**Hand-over note: plate clamp for the steel stockholder**

The customer moves single steel plates by crane and wants a plate lifting clamp that grips one edge, lifts the plate upright, and also turns it from lying flat to upright. One rigger works alone, in gloves. We expect to sell 1,500 a year.

**Plates**
- 3 to 25 mm thick, up to 250 HB, often oily or scaled
- 250 kg to 1.8 t each
- The outer 25 mm of the edge is flame-cut and rough, so grip beyond it. Bite marks are accepted.

**Handling**
- The clamp must stay open by itself while it is lowered over the edge, and stay shut before the crane takes the weight.
- No more than 60 N of hand force to open or shut it.
- With the sling slack, 5 kg of chain may rest on the clamp. It must not let go.
- A knock must not unlock it. With a plate hanging, a 100 N pull on the hand control must not free the plate.

**Strength**
- It must take a proof pull of twice the heaviest plate and still work freely.

**Fit**
- The sling's end link needs a 50 mm opening and goes round a section of at most 25 mm.
- Shut, the clamp is stowed in a rack pocket 360 high, 200 wide and 110 mm deep.
- No more than 10 kg, since it is carried by hand.

**Duty**
- About 8,000 lifts a year on mixed plate, in the hall and in the yard, in rain and scale dust. No part should need replacing in the first year.

**Design reasoning**

**What the load asks of the grip**

I rate the clamp at 2 t, or 19.6 kN, which covers the 1.8 t plate. Each face of the plate carries half, 9.8 kN, by friction or bite.

A hand screw with smooth pads would need 19.6 / (2 × 0.15) = 65 kN of squeeze. On a 20 mm screw that takes about 0.2 × 65 kN × 20 mm = 260 N m, far beyond a gloved hand. The plate's own weight must make the squeeze, so I use a toothed cam that the hoist pulls shut.

The lightest plate sets the teeth. At 250 kg there is little force to press them in, so their crests are sharp, with no flat.

**Keeping the sling above the plate**

The simplest cam clamp hangs from the cam's tail. Here the tail pin stands 33.5 mm to one side of the cam pin and the plate about 40 to 54 mm to the other. The clamp would hang askew by that offset.

Instead, two links carry the pull from the tail to a shackle pin that runs in straight slots, 42 mm from the cam pin and over the throat. With the jaw shut the links lean, so they pull 19.6 × 143.9 / 122.5 = 23 kN together, and nearly 24 kN on 25 mm plate, where they lean further.

The pull turns the cam with 916 N m, and the plate dragging on the teeth adds 9.8 kN × 53.9 mm = 528 N m. Over a tooth 38 mm above the cam pin, that gives 38 kN, or 1.9 times the load. Other thicknesses give less, down to about 1.56 times.

**A throat that reaches past the rough edge**

The throat is 35 wide and 82.5 deep. The fixed jaw's biting rings begin 34 mm below its roof, past the rough 25. The cam's teeth lie on an arc of radius 57 whose centre is off the cam pin. Turning the cam 42.5° opens the jaw to 26.8 mm.

With the clamp wide open, the straight line between the link's pins passes within 6 mm of the throat. A straight link of useful width would stand in the plate's way, so the links bow round it. The bow costs bending: at its narrowest, 25 × 6.35 mm, each link sees about 290 MPa at the rated load. 42CrMo4 at 38 HRC carries that at twice the load.

**A body that the squeeze cannot spread**

The squeeze tries to open the throat. Two 9.53 mm side plates stand 34 mm apart, but the guide slot leaves only 32 mm of their 89.5 mm depth above the throat. Thicker plates all over would add weight at the foot and round the bolts, where it isn't needed.

I weld a 7.94 mm pad outside each plate, arching over the throat. It adds 580 mm² beside the 305 mm² left at the slot, and it shuts in the shackle pin. Plates and pads are weldable wear steel of 450 HB with a yield of about 1,200 MPa. I estimate 300 MPa at the throat's corner.

An S355 web, tenoned and welded between the plates, backs the fixed jaw.

**Shut, open, and never by accident**

A lever turns a crank that stretches a spring hooked to the links. Shut, the spring's line lies 10 mm past the shaft's axis and holds the crank against a sleeve. It pulls 4.5 N/mm × 13.9 mm = 63 N on the empty jaw.

The spring crosses the shaft's axis as the lever goes over centre, so a through shaft would block it. The crank therefore has a separate journal in each plate.

On thick plate the spring peaks near 190 N. At the full 23.5 mm throw and 89 mm of lever, the hand force can't pass 190 × 23.5 / 89 = 50 N before friction.

Turned the other way, two curved pawls on the crank push the links down, open the cam and settle in notches just past centre.

Over-centre alone could be knocked open, so a sprung plunger also enters the lever, and a flush button pushes it out. Built on the lever's face, a plunger and spring of the same length would stand some 60 mm further out and miss the 110 mm pocket. I put them inside one of the two body bolts.

The shut lever folds back over the body. Pointing outward it would make the clamp 240 mm wide.

**The eye, and turning a flat plate**

The shackle is 19 mm plate with a 59 mm eye and a rim 19.5 mm wide, which suits the sling link. Its centre is 111 mm above the pin, so the rim stays 7 mm above the body when the clamp is locked open.

When a plate is turned, the shank swings until it lies on a body sleeve. Towards the fixed leg that is about 80° from upright with the jaw shut, but only 40° on 25 mm plate. Half the plate's weight then bends the shank: 9.8 kN × sin 50° × 77 mm / 5,080 mm³ = 114 MPa.

**Making 1,500 a year**

Forging dies are hard to justify at this number, so the flat pieces are laser-cut.

- **Side plates:** one outline serves both. The slots are milled, and the pivots are reamed in line after welding.
- **Cam and swivel jaw:** 16MnCr5, case-hardened to 58 HRC. The teeth are neither deburred nor tumbled, which would blunt them.
- **Links, shackle and load pins:** 42CrMo4, hardened. The pins are turned and ground.
- **Lever:** laser-cut S355, milled to a step.
- **Shaft, sleeves and latch pieces:** turned from bar.
- **Web and springs:** the web is sawn from flat bar and milled, and both springs are coiled from wire.

Bolt, nuts, jaw screw and its lock nut, latch plug and slotted spring pins are bought to standard.

**Order of assembly**

1. Weld the pads to the plates. Bolt the plates up over web and sleeves, weld the web with a jig pin through both slots, ream and paint.
2. Fit the swivel jaw, then plunger, spring and plug.
3. Join cam and links, slide them in low, add the shackle, and push its pin through the fitting hole at the slot's foot. In use the pin's axis stays at least 5 mm above the hole's, so it can't leave.
4. Fit the cam pin and its cross pins.
5. Slide in the welded crank and pin on the rear journal, then the lever with its shaft.
6. Hook on the lock spring with the lever locked open, where it is shortest.

**Check against the brief**

- **Plate thickness:** met, 0 to 26.8 mm locked open.
- **Staying open and shut by itself:** met. Open, the pawls stand 10° of lever past dead centre in their notches; shut, the spring's line has passed the shaft's axis.
- **Grip past the rough edge:** met, from 32 mm in when the plate is pushed home, since the throat's rounded corner stops it 2 mm short of the roof.
- **Holding 250 kg to 1.8 t, oily or scaled, up to 250 HB:** to be tested. A squeeze of 1.56 to 1.93 times the load needs a friction of 0.26 to 0.32, and more once pins and slots rub. The grip depends on sharp teeth, so worn ones must be renewed.
- **Proof pull:** to be tested. The shackle pin presses the slot walls with more than 1,800 MPa at the rated load, and I expect the proof pull to bed them in slightly. If the pin drags in the slots afterwards, it needs a wider bearing there.
- **Turning from flat:** to be tested, on 25 mm plate first.
- **Hand force:** to be tested. Shutting stays under 50 N before friction; I estimate 35 N to open, 45 N dry, both without the second spring called for below.
- **One rigger, in gloves:** to be tested. The 26.5 mm button sinks 5.5 mm below the face of its ring; if a gloved thumb can't follow it, both must be made wider.
- **5 kg on a slack clamp:** missed on thin plate. I estimate that 35 N backs the cam off 3 mm plate, 44 N off 6 mm and 57 N off 10 mm, against 49 N. The spring already fills the room between the links, and its hooks see at least 16 × 190 × 17 / (π × 2.5³) = 1,050 MPa. Before release, a second spring must therefore be added between body and links, to lift the shackle pin with at least 20 N on 3 mm plate: 49 − 35 = 14 N would only balance the chain, and the 35 N is an estimate. The model doesn't have this spring yet. Its place has to be worked out, and it will add to the opening force, which has 15 N to spare when dry.
- **Knock:** to be tested. On an empty jaw the spring only just carries the lever over the latch's ramp, so push it home until it clicks.
- **100 N pull under load:** to be tested. I estimate 290 N on the links, against 2,450 N from the lightest plate.
- **Sling link:** met, 59 mm opening and 19.5 mm section.
- **Pocket:** met, 327 × 173 × 96 mm shut, with the eye upright.
- **Mass:** met, between 8 and 9 kg.
- **First year without new parts:** to be tested. I estimate 80,000 lockings for the spring on mixed plate, but 10,000 if every lift is 25 mm. The teeth's life isn't shown: after 8,000 lifts they must still hold 250 kg of oily plate, or cam and jaw need teeth that last longer.
- **Rain and dust:** to be tested. Nothing is sealed, so slots, pivots and latch need oil and inspection.
- **Cost:** not costed.

design.py (build123d, millimetres) builds the pieces and their assembly, and ends with product, the parts list, where each made piece names the folder of its shop programs. Its other words: bodies: what moves as one, the first standing still; joins: how the copies of a body hold; joints: a tree, each at 0 in the pose drawn; after: joints that move first; holds_by: the pair that keeps a setting, or hand, or load; stops: copies that meet at the end of a range; loops: pins that close a linkage; followers: pushed along until they touch; springs: their two ends; order: each copy with the way it comes from, and how far; show: about six seconds of the product at work; stands: false if it is held, hung or bolted down; along: threaded on before the wire is fixed; carries: the load of its use; yearly: how many are made in a year; spec: the ratings, loads, sizes and flows of such a product; aside: pushed off its place meanwhile.

FILE: design.py
"""Vertical plate lifting clamp, 2 t, jaw 0 to 25 mm, with a lever lock and a push-button latch."""
from itertools import pairwise
from math import acos, asin, atan2, cos, degrees, radians, sin, sqrt, tan

from build123d import *


def polar(length, angle):
    return Vector(length * cos(radians(angle)), length * sin(radians(angle)))


def heading(v):
    return degrees(atan2(v.Y, v.X))


# Places are (right, up) from the cam pin, with the clamp locked shut. Angles run anticlockwise from the right.
# Levels are measured from the middle plane toward the lever.
RATED = 19600  # newtons; the nameplate also gives the least load, a tenth of this
PLATE_T, PAD_T, LINK_T, THICK = 9.53, 7.94, 6.35, 19.05  # stock plate; THICK is for cam, shackle and lever
GAP, SIDE_PLAY = 34, 0.5  # between the side plates, and beside what moves along them
INNER, OUTER = GAP / 2, GAP / 2 + PLATE_T
LINK_OUT = INNER - SIDE_PLAY
LINK_IN = LINK_OUT - LINK_T  # the crank's cheeks lie level with the links

# Body. An outline is a list of arcs (centre, radius), anticlockwise, joined by tangents; a hollow has a negative radius.
FOOT_R, THROAT_LEFT = 22.5, -57.5
PLATE_ARCS = [((0, 0), FOOT_R), ((-146, 101), 200), ((4, 117), 50), ((-63, 117), 50), ((-66, 42), 47), ((THROAT_LEFT - 8, 3), 8),
              ((THROAT_LEFT - 25, 50), 25), ((-47, 64.5), -13), ((-33, 64.5), -13), ((25 - FOOT_R, 50), 25)]
PAD_ARCS = [((-20, 46), 23.5), ((14, 144), -27.5), ((6, 186), 5.5), ((-100, 176), 5.5), ((-86, 134), -21.5), ((-64, 57), 20.5)]
PAD_EDGE = 2  # eased for the paint; the square wall below it takes a 6 fillet weld, whose bead is not drawn
ACCESS, ACCESS_D = Vector(-42, 105.5), 16.5  # the shackle pin is fitted through this hole
SLOT_W, SLOT_L = ACCESS_D, 41  # guide of the shackle pin, up from the access hole
BOLT, BOLT_D, BOLT_AF, BOLT_HEAD, BOLT_TURN = Vector(-88, 120.5), 16, 24, 10, 35  # ISO 4017 M16
BOLT_L, BOLT_HOLE, NUT_H = 70, 16.5, 14.8
SLEEVE_D = 22.225  # stock bar
LABEL, LABEL_W, LABEL_H, LABEL_T = Vector(-40, 141), 28.5, 49, 0.76
WEB_T, WEB_H, WEB_TOP = 25.4, 50.8, 58  # stock flat bar
TENON, TENON_W, TENON_H, TENON_L, TENON_PLAY = Vector(THROAT_LEFT - WEB_T / 2, 49), 10, 16, 6, 0.2  # of the web, in slots under the pads

# Cam and linkage
BIG_HOLE, SMALL_HOLE, PIN_PLAY, PIN_CHAMFER = 19, 16, 0.2, 0.8
BIG_PIN, SMALL_PIN = BIG_HOLE - PIN_PLAY, SMALL_HOLE - PIN_PLAY
CAM_PIN_L, CROSS_D, KEEPER_L, KEEPER_TURN = 69, 4, 30, -23
KEEPER_LEVEL = OUTER + SIDE_PLAY + CROSS_D / 2
SHACKLE_PIN, SHACKLE_PIN_L = Vector(ACCESS.X, 144), 2 * (OUTER - SIDE_PLAY)
LINK_PIN = Vector(33.5, 21.5)
LINK_SPAN = SHACKLE_PIN - LINK_PIN
ANCHOR, ANCHOR_D, ANCHOR_L = Vector(53, 56), 6, 30
CAM_HUB_R, CAM_TAIL_R, LINK_HEAD_R, CAM_OPEN = 20, 25.5, 20, 45  # wide open, the jaw is 28
CAM_NOSE = [(-46.5, 55.5), (-51, 53.5)]
CREST_CENTRE, CREST_R = Vector(3, 41), 57
TEETH, FIRST_TOOTH, TOOTH_STEP, TOOTH_DEPTH, BITING_TOOTH = 13, 171.3, 5.8, 2.7, 2  # the crests are left sharp, to bite at the least load
ROOT_R = 1.7  # round tooth roots, for the end mill and the quench
LINK_FOOT_R, LINK_EAR_ARCS = 26, [((57.5, 40.5), -3.5), (ANCHOR, 6), ((50, 88), 4.5)]
NOTCH = Vector(26, 92.5)  # at the inner end of the link's ledge
WAIST_R, WAIST_AT = 45, 67  # the links bow round the throat
EYE_D, EYE_BORE, EYE_AT, EYE_CHAMFER, SHANK_W, NECK_R, SHACKLE_EDGE, LEAN = 98, 59, 111, 3, 40, 14, 2, 9.5  # the eye takes the sling

# Swivel jaw: two sharp ring teeth, and a flat back that bears on the floor of its recess in the web
JAW = Vector((CREST_CENTRE + polar(CREST_R, FIRST_TOOTH + BITING_TOOTH * TOOTH_STEP)).X, 31.5)
JAW_D, JAW_FACE_D, JAW_CONE = 28, 24, 30
JAW_T, INNER_RING_D, RECESS_D = 11, 16.6, 28.3
JAW_SCREW_D, JAW_SCREW_L, JAW_SCREW_HEAD, JAW_HOLE, JAW_SLACK = 6, 40, 13.44, 6.6, 0.3  # ISO 10642 M6, sunk in the inner ring
CONE_L, GROOVE = (JAW_D - JAW_FACE_D) / 2 / tan(radians(JAW_CONE)), (JAW_FACE_D - INNER_RING_D) / 4
RECESS_DEPTH, JAW_SCREW_SUNK = JAW_T - (JAW.X - THROAT_LEFT), (INNER_RING_D - JAW_SCREW_HEAD) / 2

# Lever; its own places are from the shaft
SHAFT, SHAFT_HOLE = Vector(31, 107), 13
SHAFT_D, JOURNAL_HOLE, COLLAR_D, DRIVE_PIN_D, DRIVE_PIN_L = SHAFT_HOLE - 0.05, 13.2, 19.05, 3, 24
BOSS_AT, BOSS_ANGLE, BOSS_R = 42, 118, 20.5
BOSS = polar(BOSS_AT, BOSS_ANGLE)
LATCH = SHAFT + BOSS
ARM_ANGLE, ARM_T = 109, 9
DRIVE_ANGLE = ARM_ANGLE - 90  # of the pins across shaft and pivot
ARM_ARCS = [((0, 0), 13.3), ((6, 36), -5), (BOSS, BOSS_R), ((-24.5, 8.5), -8)]
TIP, TIP_R, LEVER_EDGE = Vector(-76, 46.5), 7, 1.5
HANDLE_ARCS = [(BOSS, BOSS_R), (TIP, TIP_R), ((-49.5, 29), -9.5)]
DIMPLE_AT, DIMPLE_D, DIMPLE_DEPTH = 14.5, 5, 2
LEVER_LEVEL, LEVER_STOP = 33, 193
COLLAR_T, DRIVE_LEVELS = LEVER_LEVEL - OUTER - SIDE_PLAY, (LEVER_LEVEL + ARM_T / 2, LINK_IN + LINK_T / 2, -LINK_IN - LINK_T / 2)

# Crank and lock spring
HUB_R, THROW, THROW_ANGLE, LOBE_R = 12.5, 23.5, 149, 5.5
PAWL, PAWL_R = polar(43, 98), 3
PAWL_BACK = ((-15, 20), 27)  # this curve lowers the links at an even rate: 35 N on the lever opens the empty clamp, and 100 N won't free 30 kg
OPENING = [(95, 0), (158, 40.5), (168, 43.2), (180, 44), (190, 42.5)]  # lever and cam, from the pawls' first touch over dead centre into the notches, where the jaw is 26.8
CRANK_PIN, CRANK_PIN_D, CRANK_HOLE = SHAFT + polar(THROW, THROW_ANGLE), 8, 6
CRANK_PIN_END = CRANK_HOLE - 0.1
PULL = (CRANK_PIN - ANCHOR).normalized()
WIRE, COIL_D = 2.5, 19.5  # music wire, as wide as the links allow, wound without initial tension; its hooks are half loops, 9.5 high at the anchor and 12 at the crank
SPRING_FROM, SPRING_TO = ANCHOR - PULL * (ANCHOR_D + WIRE) / 2, CRANK_PIN + PULL * (CRANK_PIN_D + WIRE) / 2  # lengths run to the middle of each loop's wire
LOCK_SPRING = dict(wire=WIRE, outer=COIL_D, active_coils=18, free_length=71.5, fitted_length=(SPRING_TO - SPRING_FROM).length, ends="hooks")

# Button
BUTTON_D, RING_BORE, RING_D, RING_T = 26.5, 27, 34, 3
RING_PRESS, CHAMBER_D, FLANGE_T = 0.08, 31, 2.5
STEM_D, CATCH_D = 8, 8.5  # the catch hole is wide enough to take the plunger wherever the crank stops
FLANGE_D = CHAMBER_D - 2 * PIN_PLAY

# Latch, inside the second body bolt
CATCH, PRESS = 5, 5.5  # how deep the plunger stands in the lever, and the button's stroke
RAMP_D, RAMP_FROM, RAMP_TO, RAMP_RISE = 12.7, 9, 28, 7.5  # the lead-in groove, in degrees from the catch hole
LATCH_AF, LATCH_HEAD, LATCH_THREAD, LATCH_BORE, NOSE_HOLE, NOSE_GUIDE = 23.812, 5.5, 22, 6.8, 5.2, 6  # stock hexagon for the body bolt's 24 spanner
PLUG_D, PLUG_L, PLUG_TAP, THREAD_CHAMFER = 8, 8, 11, 1.5
NOSE_D, PLUNGER_D, PLUNGER_L = NOSE_HOLE - 0.2, LATCH_BORE - 0.3, 15
PLUNGER_LEVEL, PLUG_LEVEL = OUTER + LATCH_HEAD - NOSE_GUIDE, OUTER - BOLT_L + PLUG_L
NOSE_L = LEVER_LEVEL + CATCH - PLUNGER_LEVEL
LATCH_SPRING = dict(wire=0.6, outer=6, active_coils=24, free_length=62, fitted_length=PLUNGER_LEVEL - PLUNGER_L - PLUG_LEVEL, ends="closed")

O = Vector()
UP = (Align.CENTER, Align.CENTER, Align.MIN)
DOWN = (Align.CENTER, Align.CENTER, Align.MAX)


def outline(arcs):
    """The face inside a ring of arcs and their tangents; a radius of 0 is a corner."""
    arcs = [(Vector(centre), r) for centre, r in arcs]
    ahead = arcs[1:] + arcs[:1]
    normals = [heading(b - a) - degrees(acos((ra - rb) / (b - a).length)) for (a, ra), (b, rb) in zip(arcs, ahead)]
    edges = []
    for (a, ra), (b, rb), before, after in zip(arcs, ahead, normals[-1:] + normals, normals):
        if ra:
            edges.append(Edge.make_tangent_arc(a + polar(ra, before), polar(1, before + 90), a + polar(ra, after)))
        edges.append(Edge.make_line(a + polar(ra, after), b + polar(rb, after)))
    return Face(Wire(edges))


def on_link(point):
    """Where a place of the wide open clamp lies on the link, from the link pin."""
    pin = LINK_PIN.rotate(Axis.Z, -CAM_OPEN)
    lean = degrees(acos((ACCESS.X - pin.X) / LINK_SPAN.length))
    return (point - pin).rotate(Axis.Z, heading(LINK_SPAN) - lean)


def across(angle, level):
    """The plane square to a cross pin that points along angle."""
    return Plane((0, 0, level), z_dir=polar(1, angle))


def rim(part, end=-1):
    """The outer edges of the top (-1) or bottom (0) face."""
    return part.faces().sort_by(Axis.Z)[end].outer_wire().edges()


def make_side_plate():
    with BuildPart() as plate:
        with BuildSketch():
            add(outline(PLATE_ARCS))
            Circle(BIG_HOLE / 2, mode=Mode.SUBTRACT)
            with Locations(SHAFT):
                Circle(JOURNAL_HOLE / 2, mode=Mode.SUBTRACT)
            with Locations(BOLT, LATCH):
                Circle(BOLT_HOLE / 2, mode=Mode.SUBTRACT)
            with Locations(ACCESS + (0, SLOT_L / 2)):
                SlotCenterToCenter(SLOT_L, SLOT_W, rotation=90, mode=Mode.SUBTRACT)
            with Locations(TENON):
                SlotOverall(TENON_H, TENON_W, rotation=90, mode=Mode.SUBTRACT)
        extrude(amount=PLATE_T)
    return plate.part


def make_front_pad():
    with BuildPart() as pad:
        extrude(outline(PAD_ARCS), PAD_T, dir=(0, 0, 1))
        chamfer(rim(pad), PAD_EDGE)
        extrude(outline(PLATE_ARCS), PAD_T, dir=(0, 0, 1), mode=Mode.INTERSECT)  # flush with the throat and the top
        with Locations(ACCESS):
            Hole(ACCESS_D / 2)
    return pad.part


def make_back_pad():  # the other hand of the front pad
    return mirror(make_front_pad(), Plane.YZ)


def make_jaw_web():
    """The recess is at the origin and opens upward. The shoulders of the tenons set the gap between the plates."""
    with BuildPart() as web:
        with Locations((0, WEB_TOP - WEB_H / 2 - JAW.Y)):
            Box(GAP, WEB_H, WEB_T, align=DOWN)
        with BuildSketch(Plane.YZ), Locations((TENON.Y - JAW.Y, -WEB_T / 2)):
            SlotOverall(TENON_H - TENON_PLAY, TENON_W - TENON_PLAY)
        extrude(amount=INNER + TENON_L, both=True)
        CounterBoreHole(JAW_HOLE / 2, RECESS_D / 2, RECESS_DEPTH)
    return web.part


def make_swivel_jaw():
    """The crests of the teeth lie on z = 0."""
    with BuildPart() as jaw:
        with BuildSketch(Plane.XZ):
            Polygon((0, 0), (0, -JAW_T), (JAW_D / 2, -JAW_T), (JAW_D / 2, -CONE_L), (JAW_FACE_D / 2, 0),
                    (JAW_FACE_D / 2 - GROOVE, -GROOVE), (INNER_RING_D / 2, 0), align=None)
        revolve(axis=Axis.Z)
        CounterSinkHole(JAW_HOLE / 2, INNER_RING_D / 2, counter_sink_angle=90)
    return jaw.part


def cam_teeth():
    """Corners of the toothed edge, top to bottom: a root, then a crest."""
    corners = []
    for k in range(TEETH):
        angle = FIRST_TOOTH + k * TOOTH_STEP
        corners += [CREST_CENTRE + polar(CREST_R - TOOTH_DEPTH, angle - TOOTH_STEP / 2), CREST_CENTRE + polar(CREST_R, angle)]
    return corners


def cam_outline(teeth):
    return outline([((0, 0), CAM_HUB_R), (LINK_PIN, CAM_TAIL_R), *[(corner, 0) for corner in CAM_NOSE + teeth]])


def make_cam():
    teeth = cam_teeth()
    with BuildPart() as cam:
        with BuildSketch() as side:
            add(cam_outline(teeth))
            fillet([side.vertices().sort_by_distance(root)[0] for root in teeth[::2]], ROOT_R)
            with Locations((0, 0), LINK_PIN):
                Circle(BIG_HOLE / 2, mode=Mode.SUBTRACT)
        extrude(amount=THICK)
    return cam.part


def make_link():
    """The link pin is at the origin. Wide open, the inner edge lies on the cam pin; locked open, the pawl stands in the notch."""
    heel = heading(on_link(O)) + degrees(acos((LINK_FOOT_R + BIG_PIN / 2) / LINK_PIN.length))
    waist = polar(LINK_FOOT_R + WAIST_R, heel) + polar(WAIST_AT, heel - 90)
    ear = [(Vector(centre) - LINK_PIN, r) for centre, r in LINK_EAR_ARCS]
    with BuildPart() as link:
        with BuildSketch():
            add(outline([((0, 0), LINK_FOOT_R), *ear, (NOTCH - LINK_PIN, -PAWL_R), (LINK_SPAN, LINK_HEAD_R), (waist, -WAIST_R)]))
            with Locations((0, 0), LINK_SPAN):
                Circle(SMALL_HOLE / 2, mode=Mode.SUBTRACT)
            with Locations(ANCHOR - LINK_PIN):
                Circle(ANCHOR_D / 2, mode=Mode.SUBTRACT)
        extrude(amount=LINK_T)
    return link.part


def make_shackle():
    with BuildPart() as shackle:
        with BuildSketch() as side:
            with Locations((0, EYE_AT / 2)):
                SlotCenterToCenter(EYE_AT, SHANK_W, rotation=90)
            with Locations((0, EYE_AT)):
                Circle(EYE_D / 2)
            fillet(side.vertices().filter_by_position(Axis.Y, EYE_AT / 2, EYE_AT - 1), NECK_R)
        extrude(amount=THICK)
        fillet(rim(shackle) + rim(shackle, 0), SHACKLE_EDGE)
        with Locations((0, EYE_AT)):
            Hole(EYE_BORE / 2)
        chamfer(shackle.edges(Select.LAST).filter_by(GeomType.CIRCLE), EYE_CHAMFER)
        Hole(SMALL_HOLE / 2)
    return shackle.part


def plain_pin(d, length):
    with BuildPart() as pin:
        Cylinder(d / 2, length)
        chamfer(pin.edges().filter_by(GeomType.CIRCLE), PIN_CHAMFER)
    return pin.part


def make_shackle_pin():
    return plain_pin(SMALL_PIN, SHACKLE_PIN_L)


def make_cam_pin():
    with BuildPart() as pin:
        add(plain_pin(BIG_PIN, CAM_PIN_L))
        with Locations(across(0, KEEPER_LEVEL), across(0, -KEEPER_LEVEL)):
            Hole(CROSS_D / 2)
    return pin.part


def make_link_pin():
    with BuildPart() as pin:
        add(plain_pin(SMALL_PIN, 2 * LINK_OUT))
        Cylinder(BIG_PIN / 2, 2 * LINK_IN)  # the shoulder in the cam keeps it between the links
    return pin.part


def make_cheek():
    """The pawl's hollow flank is the stop against the latch bolt's sleeve."""
    with BuildPart() as cheek:
        with BuildSketch():
            add(outline([((0, 0), HUB_R), PAWL_BACK, (PAWL, PAWL_R), (BOSS, -SLEEVE_D / 2), (CRANK_PIN - SHAFT, LOBE_R)]))
            Circle(SHAFT_HOLE / 2, mode=Mode.SUBTRACT)
            with Locations(CRANK_PIN - SHAFT):
                Circle(CRANK_HOLE / 2, mode=Mode.SUBTRACT)
        extrude(amount=LINK_T)
        with Locations(across(DRIVE_ANGLE, LINK_T / 2)):
            Hole(DRIVE_PIN_D / 2)
    return cheek.part


def make_crank_pin():
    with BuildPart() as pin:
        add(plain_pin(CRANK_PIN_END, 2 * LINK_OUT))
        Cylinder(CRANK_PIN_D / 2, 2 * LINK_IN)
    return pin.part


def journal(end, holes):
    """A stub from inside the cheek out to the level end, with a collar outside the plate; z is the level in the clamp."""
    with BuildPart() as stub:
        with Locations((0, 0, (LINK_IN + end) / 2)):
            add(plain_pin(SHAFT_D, end - LINK_IN))
        with Locations((0, 0, LEVER_LEVEL)):
            Cylinder(COLLAR_D / 2, COLLAR_T, align=DOWN)
        with Locations([across(0, level) for level in holes]):
            Hole(DRIVE_PIN_D / 2)
    return stub.part


def make_lever_shaft():
    return journal(LEVER_LEVEL + ARM_T, DRIVE_LEVELS[:2])


def make_pivot_pin():  # the crank's rear journal
    with BuildPart() as pin:
        add(journal(LEVER_LEVEL, DRIVE_LEVELS[1:2]))
        chamfer(rim(pin), PIN_CHAMFER)
    return pin.part


def ramp_ends():
    """Centres of the lead-in groove's ends, under the lever."""
    return (polar(BOSS_AT, BOSS_ANGLE + RAMP_FROM) + (0, 0, -RAMP_D / 2), polar(BOSS_AT, BOSS_ANGLE + RAMP_TO) + (0, 0, RAMP_RISE - RAMP_D / 2))


def make_lever():
    """The shaft is at the origin. The handle stands clear of pad and nameplate."""
    start, end = ramp_ends()
    with BuildPart() as lever:
        with BuildSketch(Plane.XY.offset(ARM_T)):
            add(outline(HANDLE_ARCS))
        extrude(amount=THICK - ARM_T)
        fillet(rim(lever), LEVER_EDGE)
        with BuildSketch():
            add(outline(ARM_ARCS))
        extrude(amount=ARM_T)
        with Locations(BOSS + (0, 0, THICK)):
            CounterBoreHole(CATCH_D / 2, CHAMBER_D / 2, RING_T + FLANGE_T + PRESS)
            Hole(RING_D / 2, RING_T)
        Hole(SHAFT_HOLE / 2)
        with Locations(across(DRIVE_ANGLE, ARM_T / 2)):
            Hole(DRIVE_PIN_D / 2)
        with Locations(polar(DIMPLE_AT, ARM_ANGLE) + (0, 0, ARM_T)):
            Hole(DIMPLE_D / 2, DIMPLE_DEPTH)
        with Locations(Plane(start, z_dir=end - start)):
            Cylinder(RAMP_D / 2, 2 * (end - start).length, mode=Mode.SUBTRACT)
        with Locations(end):
            Sphere(RAMP_D / 2 - 0.02, mode=Mode.SUBTRACT)
    return lever.part


def make_button():
    """Its face is at z = 0."""
    with BuildPart() as button:
        Cylinder(BUTTON_D / 2, RING_T, align=DOWN)
        chamfer(rim(button), PIN_CHAMFER)
        with Locations((0, 0, -RING_T)):
            Cylinder(FLANGE_D / 2, FLANGE_T, align=DOWN)
        Cylinder(STEM_D / 2, THICK - CATCH, align=DOWN)
    return button.part


def tube(outer, bore, length):
    with BuildPart() as part:
        Cylinder(outer / 2, length, align=UP)
        Hole(bore / 2)
    return part.part


def make_button_ring():
    return tube(RING_D + RING_PRESS, RING_BORE, RING_T)


def make_spacer_sleeve():
    return tube(SLEEVE_D, BOLT_HOLE, GAP)


def make_latch_bolt():
    """The head bears on z = 0. The end is threaded M16 outside and M8 inside."""
    with BuildPart() as bolt:
        Cylinder(BOLT_D / 2, BOLT_L, align=DOWN)
        chamfer(rim(bolt, 0), THREAD_CHAMFER)
        with BuildSketch():
            RegularPolygon(LATCH_AF / 2, 6, major_radius=False)
        extrude(amount=LATCH_HEAD)
        Hole(NOSE_HOLE / 2)
        with Locations(Plane((0, 0, -BOLT_L), z_dir=(0, 0, -1))):
            CounterBoreHole(LATCH_BORE / 2, PLUG_D / 2, PLUG_TAP, BOLT_L + LATCH_HEAD - NOSE_GUIDE)
    return bolt.part


def make_plunger():
    """Its shoulder is at z = 0."""
    with BuildPart() as plunger:
        Cylinder(PLUNGER_D / 2, PLUNGER_L, align=DOWN)
        Cylinder(NOSE_D / 2, NOSE_L - NOSE_D / 2, align=UP)
        with Locations((0, 0, NOSE_L - NOSE_D / 2)):
            Sphere(NOSE_D / 2)
    return plunger.part


def make_nameplate():
    with BuildPart() as plate:
        with BuildSketch():
            RectangleRounded(LABEL_W, LABEL_H, 1)
        extrude(amount=LABEL_T)
    return plate.part


def coil(spring):
    return tube(spring["outer"], spring["outer"] - 2 * spring["wire"], spring["fitted_length"])


def make_lock_spring():
    with BuildPart() as spring:
        add(coil(LOCK_SPRING))
        with BuildSketch(Plane.XZ), Locations((0, LOCK_SPRING["fitted_length"] / 2)):
            SlotOverall(LOCK_SPRING["fitted_length"] + WIRE, COIL_D + 0.2, rotation=90)
        extrude(amount=COIL_D, both=True, mode=Mode.INTERSECT)
        for pin, d in ((ANCHOR, ANCHOR_D), (CRANK_PIN, CRANK_PIN_D)):
            with Locations(across(90, (pin - SPRING_FROM).length)):
                Hole(d / 2)
    return spring.part


def make_latch_spring():
    return coil(LATCH_SPRING)


# Bought parts
def hexagon(flats, height):
    with BuildPart() as part:
        Cylinder(flats / sqrt(3) + 0.1, height, align=UP)
        chamfer(part.edges().filter_by(GeomType.CIRCLE), flats / 16)
        with BuildSketch():
            RegularPolygon(flats / 2, 6, major_radius=False)
        extrude(amount=height, mode=Mode.INTERSECT)
    return part.part


def make_body_bolt():
    with BuildPart() as bolt:
        add(hexagon(BOLT_AF, BOLT_HEAD))
        Cylinder(BOLT_D / 2, BOLT_L, align=DOWN)
    return bolt.part


def make_nut():
    with BuildPart() as nut:
        add(hexagon(BOLT_AF, NUT_H))
        Hole(BOLT_D / 2)
    return nut.part

def make_jaw_nut():
    with BuildPart() as nut:
        add(hexagon(10, 5.2))
        Cylinder(4.5, 7, align=UP)
        Hole(JAW_SCREW_D / 2)
    return nut.part

def socket_screw(d, length, key, depth, head=0):
    """It runs down from z = 0, with a hexagon socket; head is the diameter of a countersunk head."""
    with BuildPart() as screw:
        Cylinder(d / 2, length, align=DOWN)
        if head:
            Cone(d / 2, head / 2, (head - d) / 2, align=DOWN)
        with BuildSketch():
            RegularPolygon(key / 2, 6, major_radius=False)
        extrude(amount=-depth, mode=Mode.SUBTRACT)
    return screw.part


def make_jaw_screw():
    return socket_screw(JAW_SCREW_D, JAW_SCREW_L, 4, 2.5, JAW_SCREW_HEAD)


def make_plug():
    return socket_screw(PLUG_D, PLUG_L, 4, 3)


def spring_pin(d, length, taper):
    """ISO 8752, as fitted; it runs down from z = 0."""
    wall, slot = 0.2 * d, 0.12 * d
    with BuildPart() as pin:
        Cylinder(d / 2, length, align=DOWN)
        chamfer(pin.edges().filter_by(GeomType.CIRCLE), taper, wall / 2)
        Hole(d / 2 - wall)
        with Locations((0, -d / 2)):
            Box(slot, d, length, align=DOWN, mode=Mode.SUBTRACT)
    return pin.part


def spot(point, level=0):
    """A place of the clamp in the product's frame."""
    return Vector(point.X, -level, point.Y + FOOT_R)


def at(point, level=0, turn=0, flipped=False):
    """Stands a piece there with its z toward the lever, or away from it."""
    return Pos(spot(point, level)) * Rot(90, 0, 0) * Rot(0, 0, turn) * Rot(0, 180 * flipped, 0)


def along(point, level, angle):
    """Lays a piece there with its z along an angle of the side view."""
    return at(point, level, angle) * Rot(0, 90, 0)


def way(angle):
    return [cos(radians(angle)), 0, sin(radians(angle))]


def swing_to(sleeve, side):
    """How far the shackle swings clockwise until its shank lies on that sleeve."""
    reach = sleeve - SHACKLE_PIN
    return 90 + LEAN - (heading(reach) % 360 + side * degrees(asin((SHANK_W + SLEEVE_D) / 2 / reach.length)))


if __name__ == "__main__":
    plate, link, cheek, sleeve, nut = make_side_plate(), make_link(), make_cheek(), make_spacer_sleeve(), make_nut()
    keeper, drive_pin = spring_pin(CROSS_D, KEEPER_L, 0.75), spring_pin(DRIVE_PIN_D, DRIVE_PIN_L, 0.6)
    assembly = Compound(children=[
        *[at(O, level) * plate for level in (INNER, -OUTER)],  # Side plate
        at(O, OUTER) * make_front_pad(),  # Front pad-1
        at(O, -OUTER, flipped=True) * make_back_pad(),  # Back pad-1
        along(Vector(THROAT_LEFT, JAW.Y), 0, 0) * make_jaw_web(),  # Jaw web-1
        *[at(place, -INNER) * sleeve for place in (BOLT, LATCH)],  # Spacer sleeve
        at(BOLT, OUTER, BOLT_TURN) * make_body_bolt(),  # Body bolt-1
        at(LATCH, OUTER) * make_latch_bolt(),  # Latch bolt-1
        *[at(place, -OUTER, flipped=True) * nut for place in (BOLT, LATCH)],  # Nut
        at(LABEL, OUTER + PAD_T) * make_nameplate(),  # Nameplate-1
        along(JAW, 0, 0) * make_swivel_jaw(),  # Swivel jaw-1
        along(JAW - (JAW_SCREW_SUNK, 0), 0, 0) * make_jaw_screw(),  # Jaw screw-1
        along(Vector(THROAT_LEFT - WEB_T - JAW_SLACK, JAW.Y), 0, 180) * make_jaw_nut(),  # Jaw nut-1
        at(O, -THICK / 2) * make_cam(),  # Cam-1
        at(O, 0, KEEPER_TURN) * make_cam_pin(),  # Cam pin-1
        *[along(polar(KEEPER_L / 2, KEEPER_TURN), level, KEEPER_TURN) * keeper for level in (KEEPER_LEVEL, -KEEPER_LEVEL)],  # Keeper pin
        *[at(LINK_PIN, level) * link for level in (LINK_IN, -LINK_OUT)],  # Link
        at(LINK_PIN) * make_link_pin(),  # Link pin-1
        at(ANCHOR, ANCHOR_L / 2) * spring_pin(ANCHOR_D, ANCHOR_L, 1.3),  # Anchor pin-1
        at(SHACKLE_PIN, -THICK / 2, LEAN) * make_shackle(),  # Shackle-1
        at(SHACKLE_PIN) * make_shackle_pin(),  # Shackle pin-1
        at(SHAFT, LINK_IN) * cheek,  # Front cheek-1
        at(SHAFT, -LINK_OUT) * cheek,  # Back cheek-1
        at(CRANK_PIN) * make_crank_pin(),  # Crank pin-1
        at(SHAFT, 0, DRIVE_ANGLE, flipped=True) * make_pivot_pin(),  # Pivot pin-1
        along(SPRING_FROM, 0, heading(PULL)) * Rot(0, 0, 90) * make_lock_spring(),  # Lock spring-1
        at(SHAFT, 0, DRIVE_ANGLE) * make_lever_shaft(),  # Lever shaft-1
        *[along(SHAFT + polar(DRIVE_PIN_L / 2, DRIVE_ANGLE), level, DRIVE_ANGLE) * drive_pin for level in DRIVE_LEVELS],  # Drive pin
        at(SHAFT, LEVER_LEVEL) * make_lever(),  # Lever-1
        at(LATCH, LEVER_LEVEL + THICK) * make_button(),  # Button-1
        at(LATCH, LEVER_LEVEL + THICK - RING_T) * make_button_ring(),  # Button ring-1
        at(LATCH, PLUNGER_LEVEL) * make_plunger(),  # Plunger-1
        at(LATCH, PLUG_LEVEL) * make_latch_spring(),  # Latch spring-1
        at(LATCH, PLUG_LEVEL - PLUG_L, flipped=True) * make_plug(),  # Plug-1
    ])

ORANGE, BLACK, BLACKENED = "#d9601a paint", "#0c0c10 paint", "blackened steel"
S355, ALLOY, CASE, C45, FREE = "structural steel S355", "alloy steel 42CrMo4", "case-hardening steel 16MnCr5", "steel C45", "free-cutting steel 11SMnPb30"
QUENCHED, STAINLESS, SPRING_WIRE = "wear steel 450 HB", "stainless steel 304", "spring steel"
BACK, FRONT, RIGHT, LEFT = [0, 1, 0], [0, -1, 0], [1, 0, 0], [-1, 0, 0]
SWING = [swing_to(BOLT, -1), swing_to(LATCH, 1)]
BODY = ["Side plate-1", "Side plate-2", "Front pad-1", "Back pad-1", "Jaw web-1", "Spacer sleeve-1", "Spacer sleeve-2", "Body bolt-1", "Latch bolt-1", "Nut-1", "Nut-2"]
STROKE = [(60, 0), *OPENING, *OPENING[-2::-1], (60, 0)]
SWIVEL = ["Swivel jaw-1", "Jaw screw-1", "Jaw nut-1"]


def made(name, material, finish, *threads):
    return {name: {"folder": name.lower().replace(" ", "_"), "material": material, "finish": finish, **({"threads": threads} if threads else {})}}


def thread(male, d, pitch, start, end):
    return {"male": male, "d": d, "pitch": pitch, "from": [0, 0, start], "to": [0, 0, end]}


def slotted(size, shear, grams):
    return {"bought": f"slotted spring pin ISO 8752 {size}, heavy duty, {shear} kN", "material": "spring steel", "finish": BLACKENED, "grams": grams}


def put(copies, side, travel):
    return {"put": copies.split(", "), "from": side, "travel": travel}


product = {
    "name": "Vertical plate lifting clamp, 2 t",
    "yearly": 1500,
    "pieces": {
        # Weldable plate, quenched as sold, with a yield of 1200 MPa: at the rated load the throat's corner sees 300, and the slots bear the shackle pin
        **made("Side plate", QUENCHED, ORANGE), **made("Front pad", QUENCHED, ORANGE), **made("Back pad", QUENCHED, ORANGE), **made("Jaw web", S355, ORANGE),
        **made("Spacer sleeve", FREE, ORANGE), **made("Nameplate", STAINLESS, "stainless steel"),
        **made("Swivel jaw", CASE, BLACKENED), **made("Cam", CASE, BLACKENED),
        **made("Cam pin", ALLOY, BLACKENED), **made("Link pin", ALLOY, BLACKENED), **made("Shackle pin", ALLOY, BLACKENED),
        **made("Link", ALLOY, BLACK), **made("Shackle", ALLOY, BLACK),
        **{name: {"folder": "cheek", "material": QUENCHED, "finish": BLACKENED} for name in ("Front cheek", "Back cheek")},
        **made("Crank pin", S355, BLACKENED), **made("Pivot pin", C45, BLACK),
        **made("Lever", S355, BLACK), **made("Lever shaft", C45, BLACK), **made("Button", FREE, BLACK), **made("Button ring", FREE, BLACK),
        # From bar that is quenched and tempered as sold
        **made("Latch bolt", ALLOY, BLACKENED, thread(True, BOLT_D, 2, -BOLT_L, LATCH_THREAD - BOLT_L), thread(False, PLUG_D, 1.25, -BOLT_L, PLUG_TAP - BOLT_L)),
        **made("Plunger", ALLOY, BLACKENED), **made("Lock spring", SPRING_WIRE, BLACKENED), **made("Latch spring", SPRING_WIRE, BLACKENED),
        "Body bolt": {"bought": "ISO4017 M16x70", "finish": ORANGE},  # class 8.8
        "Nut": {"bought": "ISO4032 M16", "finish": ORANGE},  # set with threadlocker, at 70 N m
        "Plug": {"bought": "ISO4026 M8x8"},  # set with threadlocker
        "Jaw screw": {"bought": "ISO10642 M6x40"},
        "Jaw nut": {"bought": "ISO7040 M6"},  # run up against a key in the screw, and backed off a third of a turn so that the jaw swivels
        "Keeper pin": slotted("4 x 30", 11.24, 1.8), "Drive pin": slotted("3 x 24", 6.32, 0.8), "Anchor pin": slotted("6 x 30", 26.04, 4),
    },
    "bodies": {
        "body": BODY,
        "jaw": SWIVEL,
        "cam": ["Cam-1"],
        "cam pin": ["Cam pin-1", "Keeper pin-1", "Keeper pin-2"],
        "links": ["Link-1", "Link-2", "Link pin-1", "Anchor pin-1", "Shackle pin-1"],  # link pin and shackle pin are free to turn
        "shackle": ["Shackle-1"],
        "lever": ["Lever-1", "Lever shaft-1", "Drive pin-1", "Drive pin-2", "Drive pin-3", "Button ring-1", "Front cheek-1", "Back cheek-1", "Crank pin-1", "Pivot pin-1"],
        "button": ["Button-1"],
        "plunger": ["Plunger-1"],
    },
    "joins": [
        # MIG, 6 fillets: all round the pads, and on top, back and underside of the web. TIG: the crank pin's chamfered ends, dressed flush
        ["Front pad-1", "Side plate-1", "weld"], ["Back pad-1", "Side plate-2", "weld"], ["Jaw web-1", "Side plate-1", "weld"], ["Jaw web-1", "Side plate-2", "weld"],
        ["Crank pin-1", "Front cheek-1", "weld"], ["Crank pin-1", "Back cheek-1", "weld"],
        ["Nameplate-1", "Front pad-1", "glue"], ["Button ring-1", "Lever-1", "press"],
        ["Keeper pin-1", "Cam pin-1", "press"], ["Keeper pin-2", "Cam pin-1", "press"], ["Anchor pin-1", "Link-1", "press"], ["Anchor pin-1", "Link-2", "press"],
        ["Drive pin-1", "Lever-1", "press"], ["Drive pin-1", "Lever shaft-1", "press"], ["Drive pin-2", "Front cheek-1", "press"], ["Drive pin-2", "Lever shaft-1", "press"],
        ["Drive pin-3", "Back cheek-1", "press"], ["Drive pin-3", "Pivot pin-1", "press"],
    ],
    "joints": [
        {"name": "cam", "type": "hinge", "on": "body", "moves": "cam", "at": spot(O), "axis": BACK, "range": [0, CAM_OPEN]},
        {"name": "float", "type": "hinge", "on": "body", "moves": "cam pin", "at": spot(O), "axis": BACK},  # the cam pin is free to turn
        {"name": "link", "type": "hinge", "on": "cam", "moves": "links", "at": spot(LINK_PIN), "axis": BACK},
        {"name": "swing", "type": "hinge", "on": "links", "moves": "shackle", "at": spot(SHACKLE_PIN), "axis": BACK, "range": SWING, "holds_by": "load"},
        # The button is needed only to leave the latch, and the pawls push the jaw open themselves, as OPENING lists
        {"name": "lever", "type": "hinge", "on": "body", "moves": "lever", "at": spot(SHAFT), "axis": BACK, "range": [0, LEVER_STOP],
         "after": {"button": PRESS, "cam": CAM_OPEN}, "holds_by": ["Plunger-1", "Lever-1"]},  # open, the pawls hold it past centre
        {"name": "button", "type": "slide", "on": "lever", "moves": "button", "at": spot(LATCH, LEVER_LEVEL + THICK), "axis": BACK, "range": [0, PRESS]},
        {"name": "plunger", "type": "slide", "on": "body", "moves": "plunger", "at": spot(LATCH, PLUNGER_LEVEL), "axis": BACK, "range": [0, PRESS]},
        {"name": "swivel", "type": "hinge", "on": "body", "moves": "jaw", "at": spot(JAW - (JAW_T, 0)), "axis": RIGHT},
    ],
    "loops": [{"between": ["body", "links"], "type": "slot", "at": spot(SHACKLE_PIN), "axis": BACK, "along": [0, 0, 1]}],
    "followers": [{"joint": "plunger", "between": ["Plunger-1", "Button-1", "Lever-1"], "toward": -1}],
    "stops": [
        {"joint": "cam", "at": 0, "between": ["Cam-1", "Swivel jaw-1"]},
        {"joint": "cam", "at": CAM_OPEN, "between": ["Link-1", "Cam pin-1"]},
        {"joint": "swing", "at": SWING[0], "between": ["Shackle-1", "Spacer sleeve-1"]},
        {"joint": "swing", "at": SWING[1], "between": ["Shackle-1", "Spacer sleeve-2"]},
        {"joint": "lever", "at": 0, "between": ["Front cheek-1", "Spacer sleeve-2"]},
        {"joint": "lever", "at": LEVER_STOP, "between": ["Front cheek-1", "Link-1"]},
        {"joint": "button", "at": 0, "between": ["Button-1", "Button ring-1"]},
        {"joint": "button", "at": PRESS, "between": ["Button-1", "Lever-1"]},
        {"joint": "plunger", "at": 0, "between": ["Plunger-1", "Latch bolt-1"]},
    ],
    "springs": [
        # Its line lies past the shaft, so it holds the crank on the sleeve and pulls the cam shut.
        # It hangs on the anchor pin, and "from" lies beyond that by the length that both loops add
        {"copy": "Lock spring-1", "from": ["links", spot(CRANK_PIN - PULL * LOCK_SPRING["fitted_length"])], "to": ["lever", spot(CRANK_PIN)]},
        {"copy": "Latch spring-1", "from": ["body", spot(LATCH, PLUG_LEVEL)], "to": ["plunger", spot(LATCH, PLUNGER_LEVEL - PLUNGER_L)]},
    ],
    "order": [
        {"group": "front", "steps": [put("Side plate-1", FRONT, 10), put("Front pad-1", FRONT, 20)]},
        put("Side plate-2", FRONT, 10), put("Back pad-1", BACK, 20), put("Jaw web-1", FRONT, 50), put("Spacer sleeve-1, Spacer sleeve-2", FRONT, 40), put("@front", FRONT, 20),
        # Bolted up over web and sleeves, with a jig pin through both slots, the body is welded at the web, reamed and painted
        put("Body bolt-1, Latch bolt-1", FRONT, 90), put("Nut-1, Nut-2", BACK, 30),
        put("Swivel jaw-1", RIGHT, 130), put("Jaw screw-1", RIGHT, 160), put("Jaw nut-1", LEFT, 40),
        put("Plunger-1", BACK, 90), put("Latch spring-1", BACK, 70), put("Plug-1", BACK, 20),
        {"group": "linkage", "steps": [put("Cam-1", FRONT, 10), put("Link pin-1", FRONT, 40), put("Link-1", FRONT, 20), put("Link-2", BACK, 20), put("Anchor pin-1", FRONT, 40)]},
        {"put": ["@linkage"], "path": [[0, 0, -35], [140, 0, 0]]},
        put("Shackle-1", way(90 + LEAN), 60),
        # With the cam pin still out, it is the linkage that is lowered, until the shackle's hole faces the access hole
        {**put("Shackle pin-1", FRONT, 70), "aside": {copy: [0, 0, SHACKLE_PIN.Y - ACCESS.Y] for copy in BODY + SWIVEL + ["Plunger-1", "Latch spring-1", "Plug-1"]}},
        put("Cam pin-1", FRONT, 80), put("Keeper pin-1, Keeper pin-2", way(KEEPER_TURN), 50),
        {"group": "crank", "steps": [put("Back cheek-1", FRONT, 10), put("Crank pin-1", FRONT, 20), put("Front cheek-1", FRONT, 20)]},
        put("@crank", RIGHT, 60), put("Pivot pin-1", BACK, 30), put("Drive pin-3", way(DRIVE_ANGLE), 50),
        {"group": "handle", "steps": [put("Lever-1", FRONT, 10), put("Button-1", FRONT, 25), put("Button ring-1", FRONT, 10), put("Lever shaft-1", BACK, 20),
                                      put("Drive pin-1", way(DRIVE_ANGLE), 40)]},
        put("Nameplate-1", FRONT, 10), put("@handle", FRONT, 40), put("Drive pin-2", way(DRIVE_ANGLE), 50),
        put("Lock spring-1", way(heading(PULL) - 90), 60),  # it is hooked on with the lever locked open, where it is shortest
    ],
    "show": [
        {"move": {"button": PRESS}, "seconds": 0.5},
        {"move": {"lever": 60, "swing": LEAN}, "seconds": 0.6},
        *[{"move": {"lever": lever, "cam": cam, "button": 0}, "seconds": abs(lever - before) / 65, "steady": True} for (before, _), (lever, cam) in pairwise(STROKE)],
        {"move": {"lever": 0, "swing": 0}, "seconds": 0.8},
    ],
    "stands": False,  # it hangs in a sling
    "carries": [{"on": ["Shackle-1"], "newtons": RATED, "way": [0, 0, 1]}],  # against it hangs the lifted plate, in the jaws
    "spec": {"size": [179, 92, 318], "grams": 8000,
             # The hoist's pull, the squeeze on the plate, and a hand on the lever
             "loads": [{"on": "Shackle-1", "newtons": RATED, "way": [0, 0, 1]}, {"on": "Swivel jaw-1", "newtons": 2 * RATED, "way": LEFT}, {"joint": "lever", "newtons": 100}]},
}
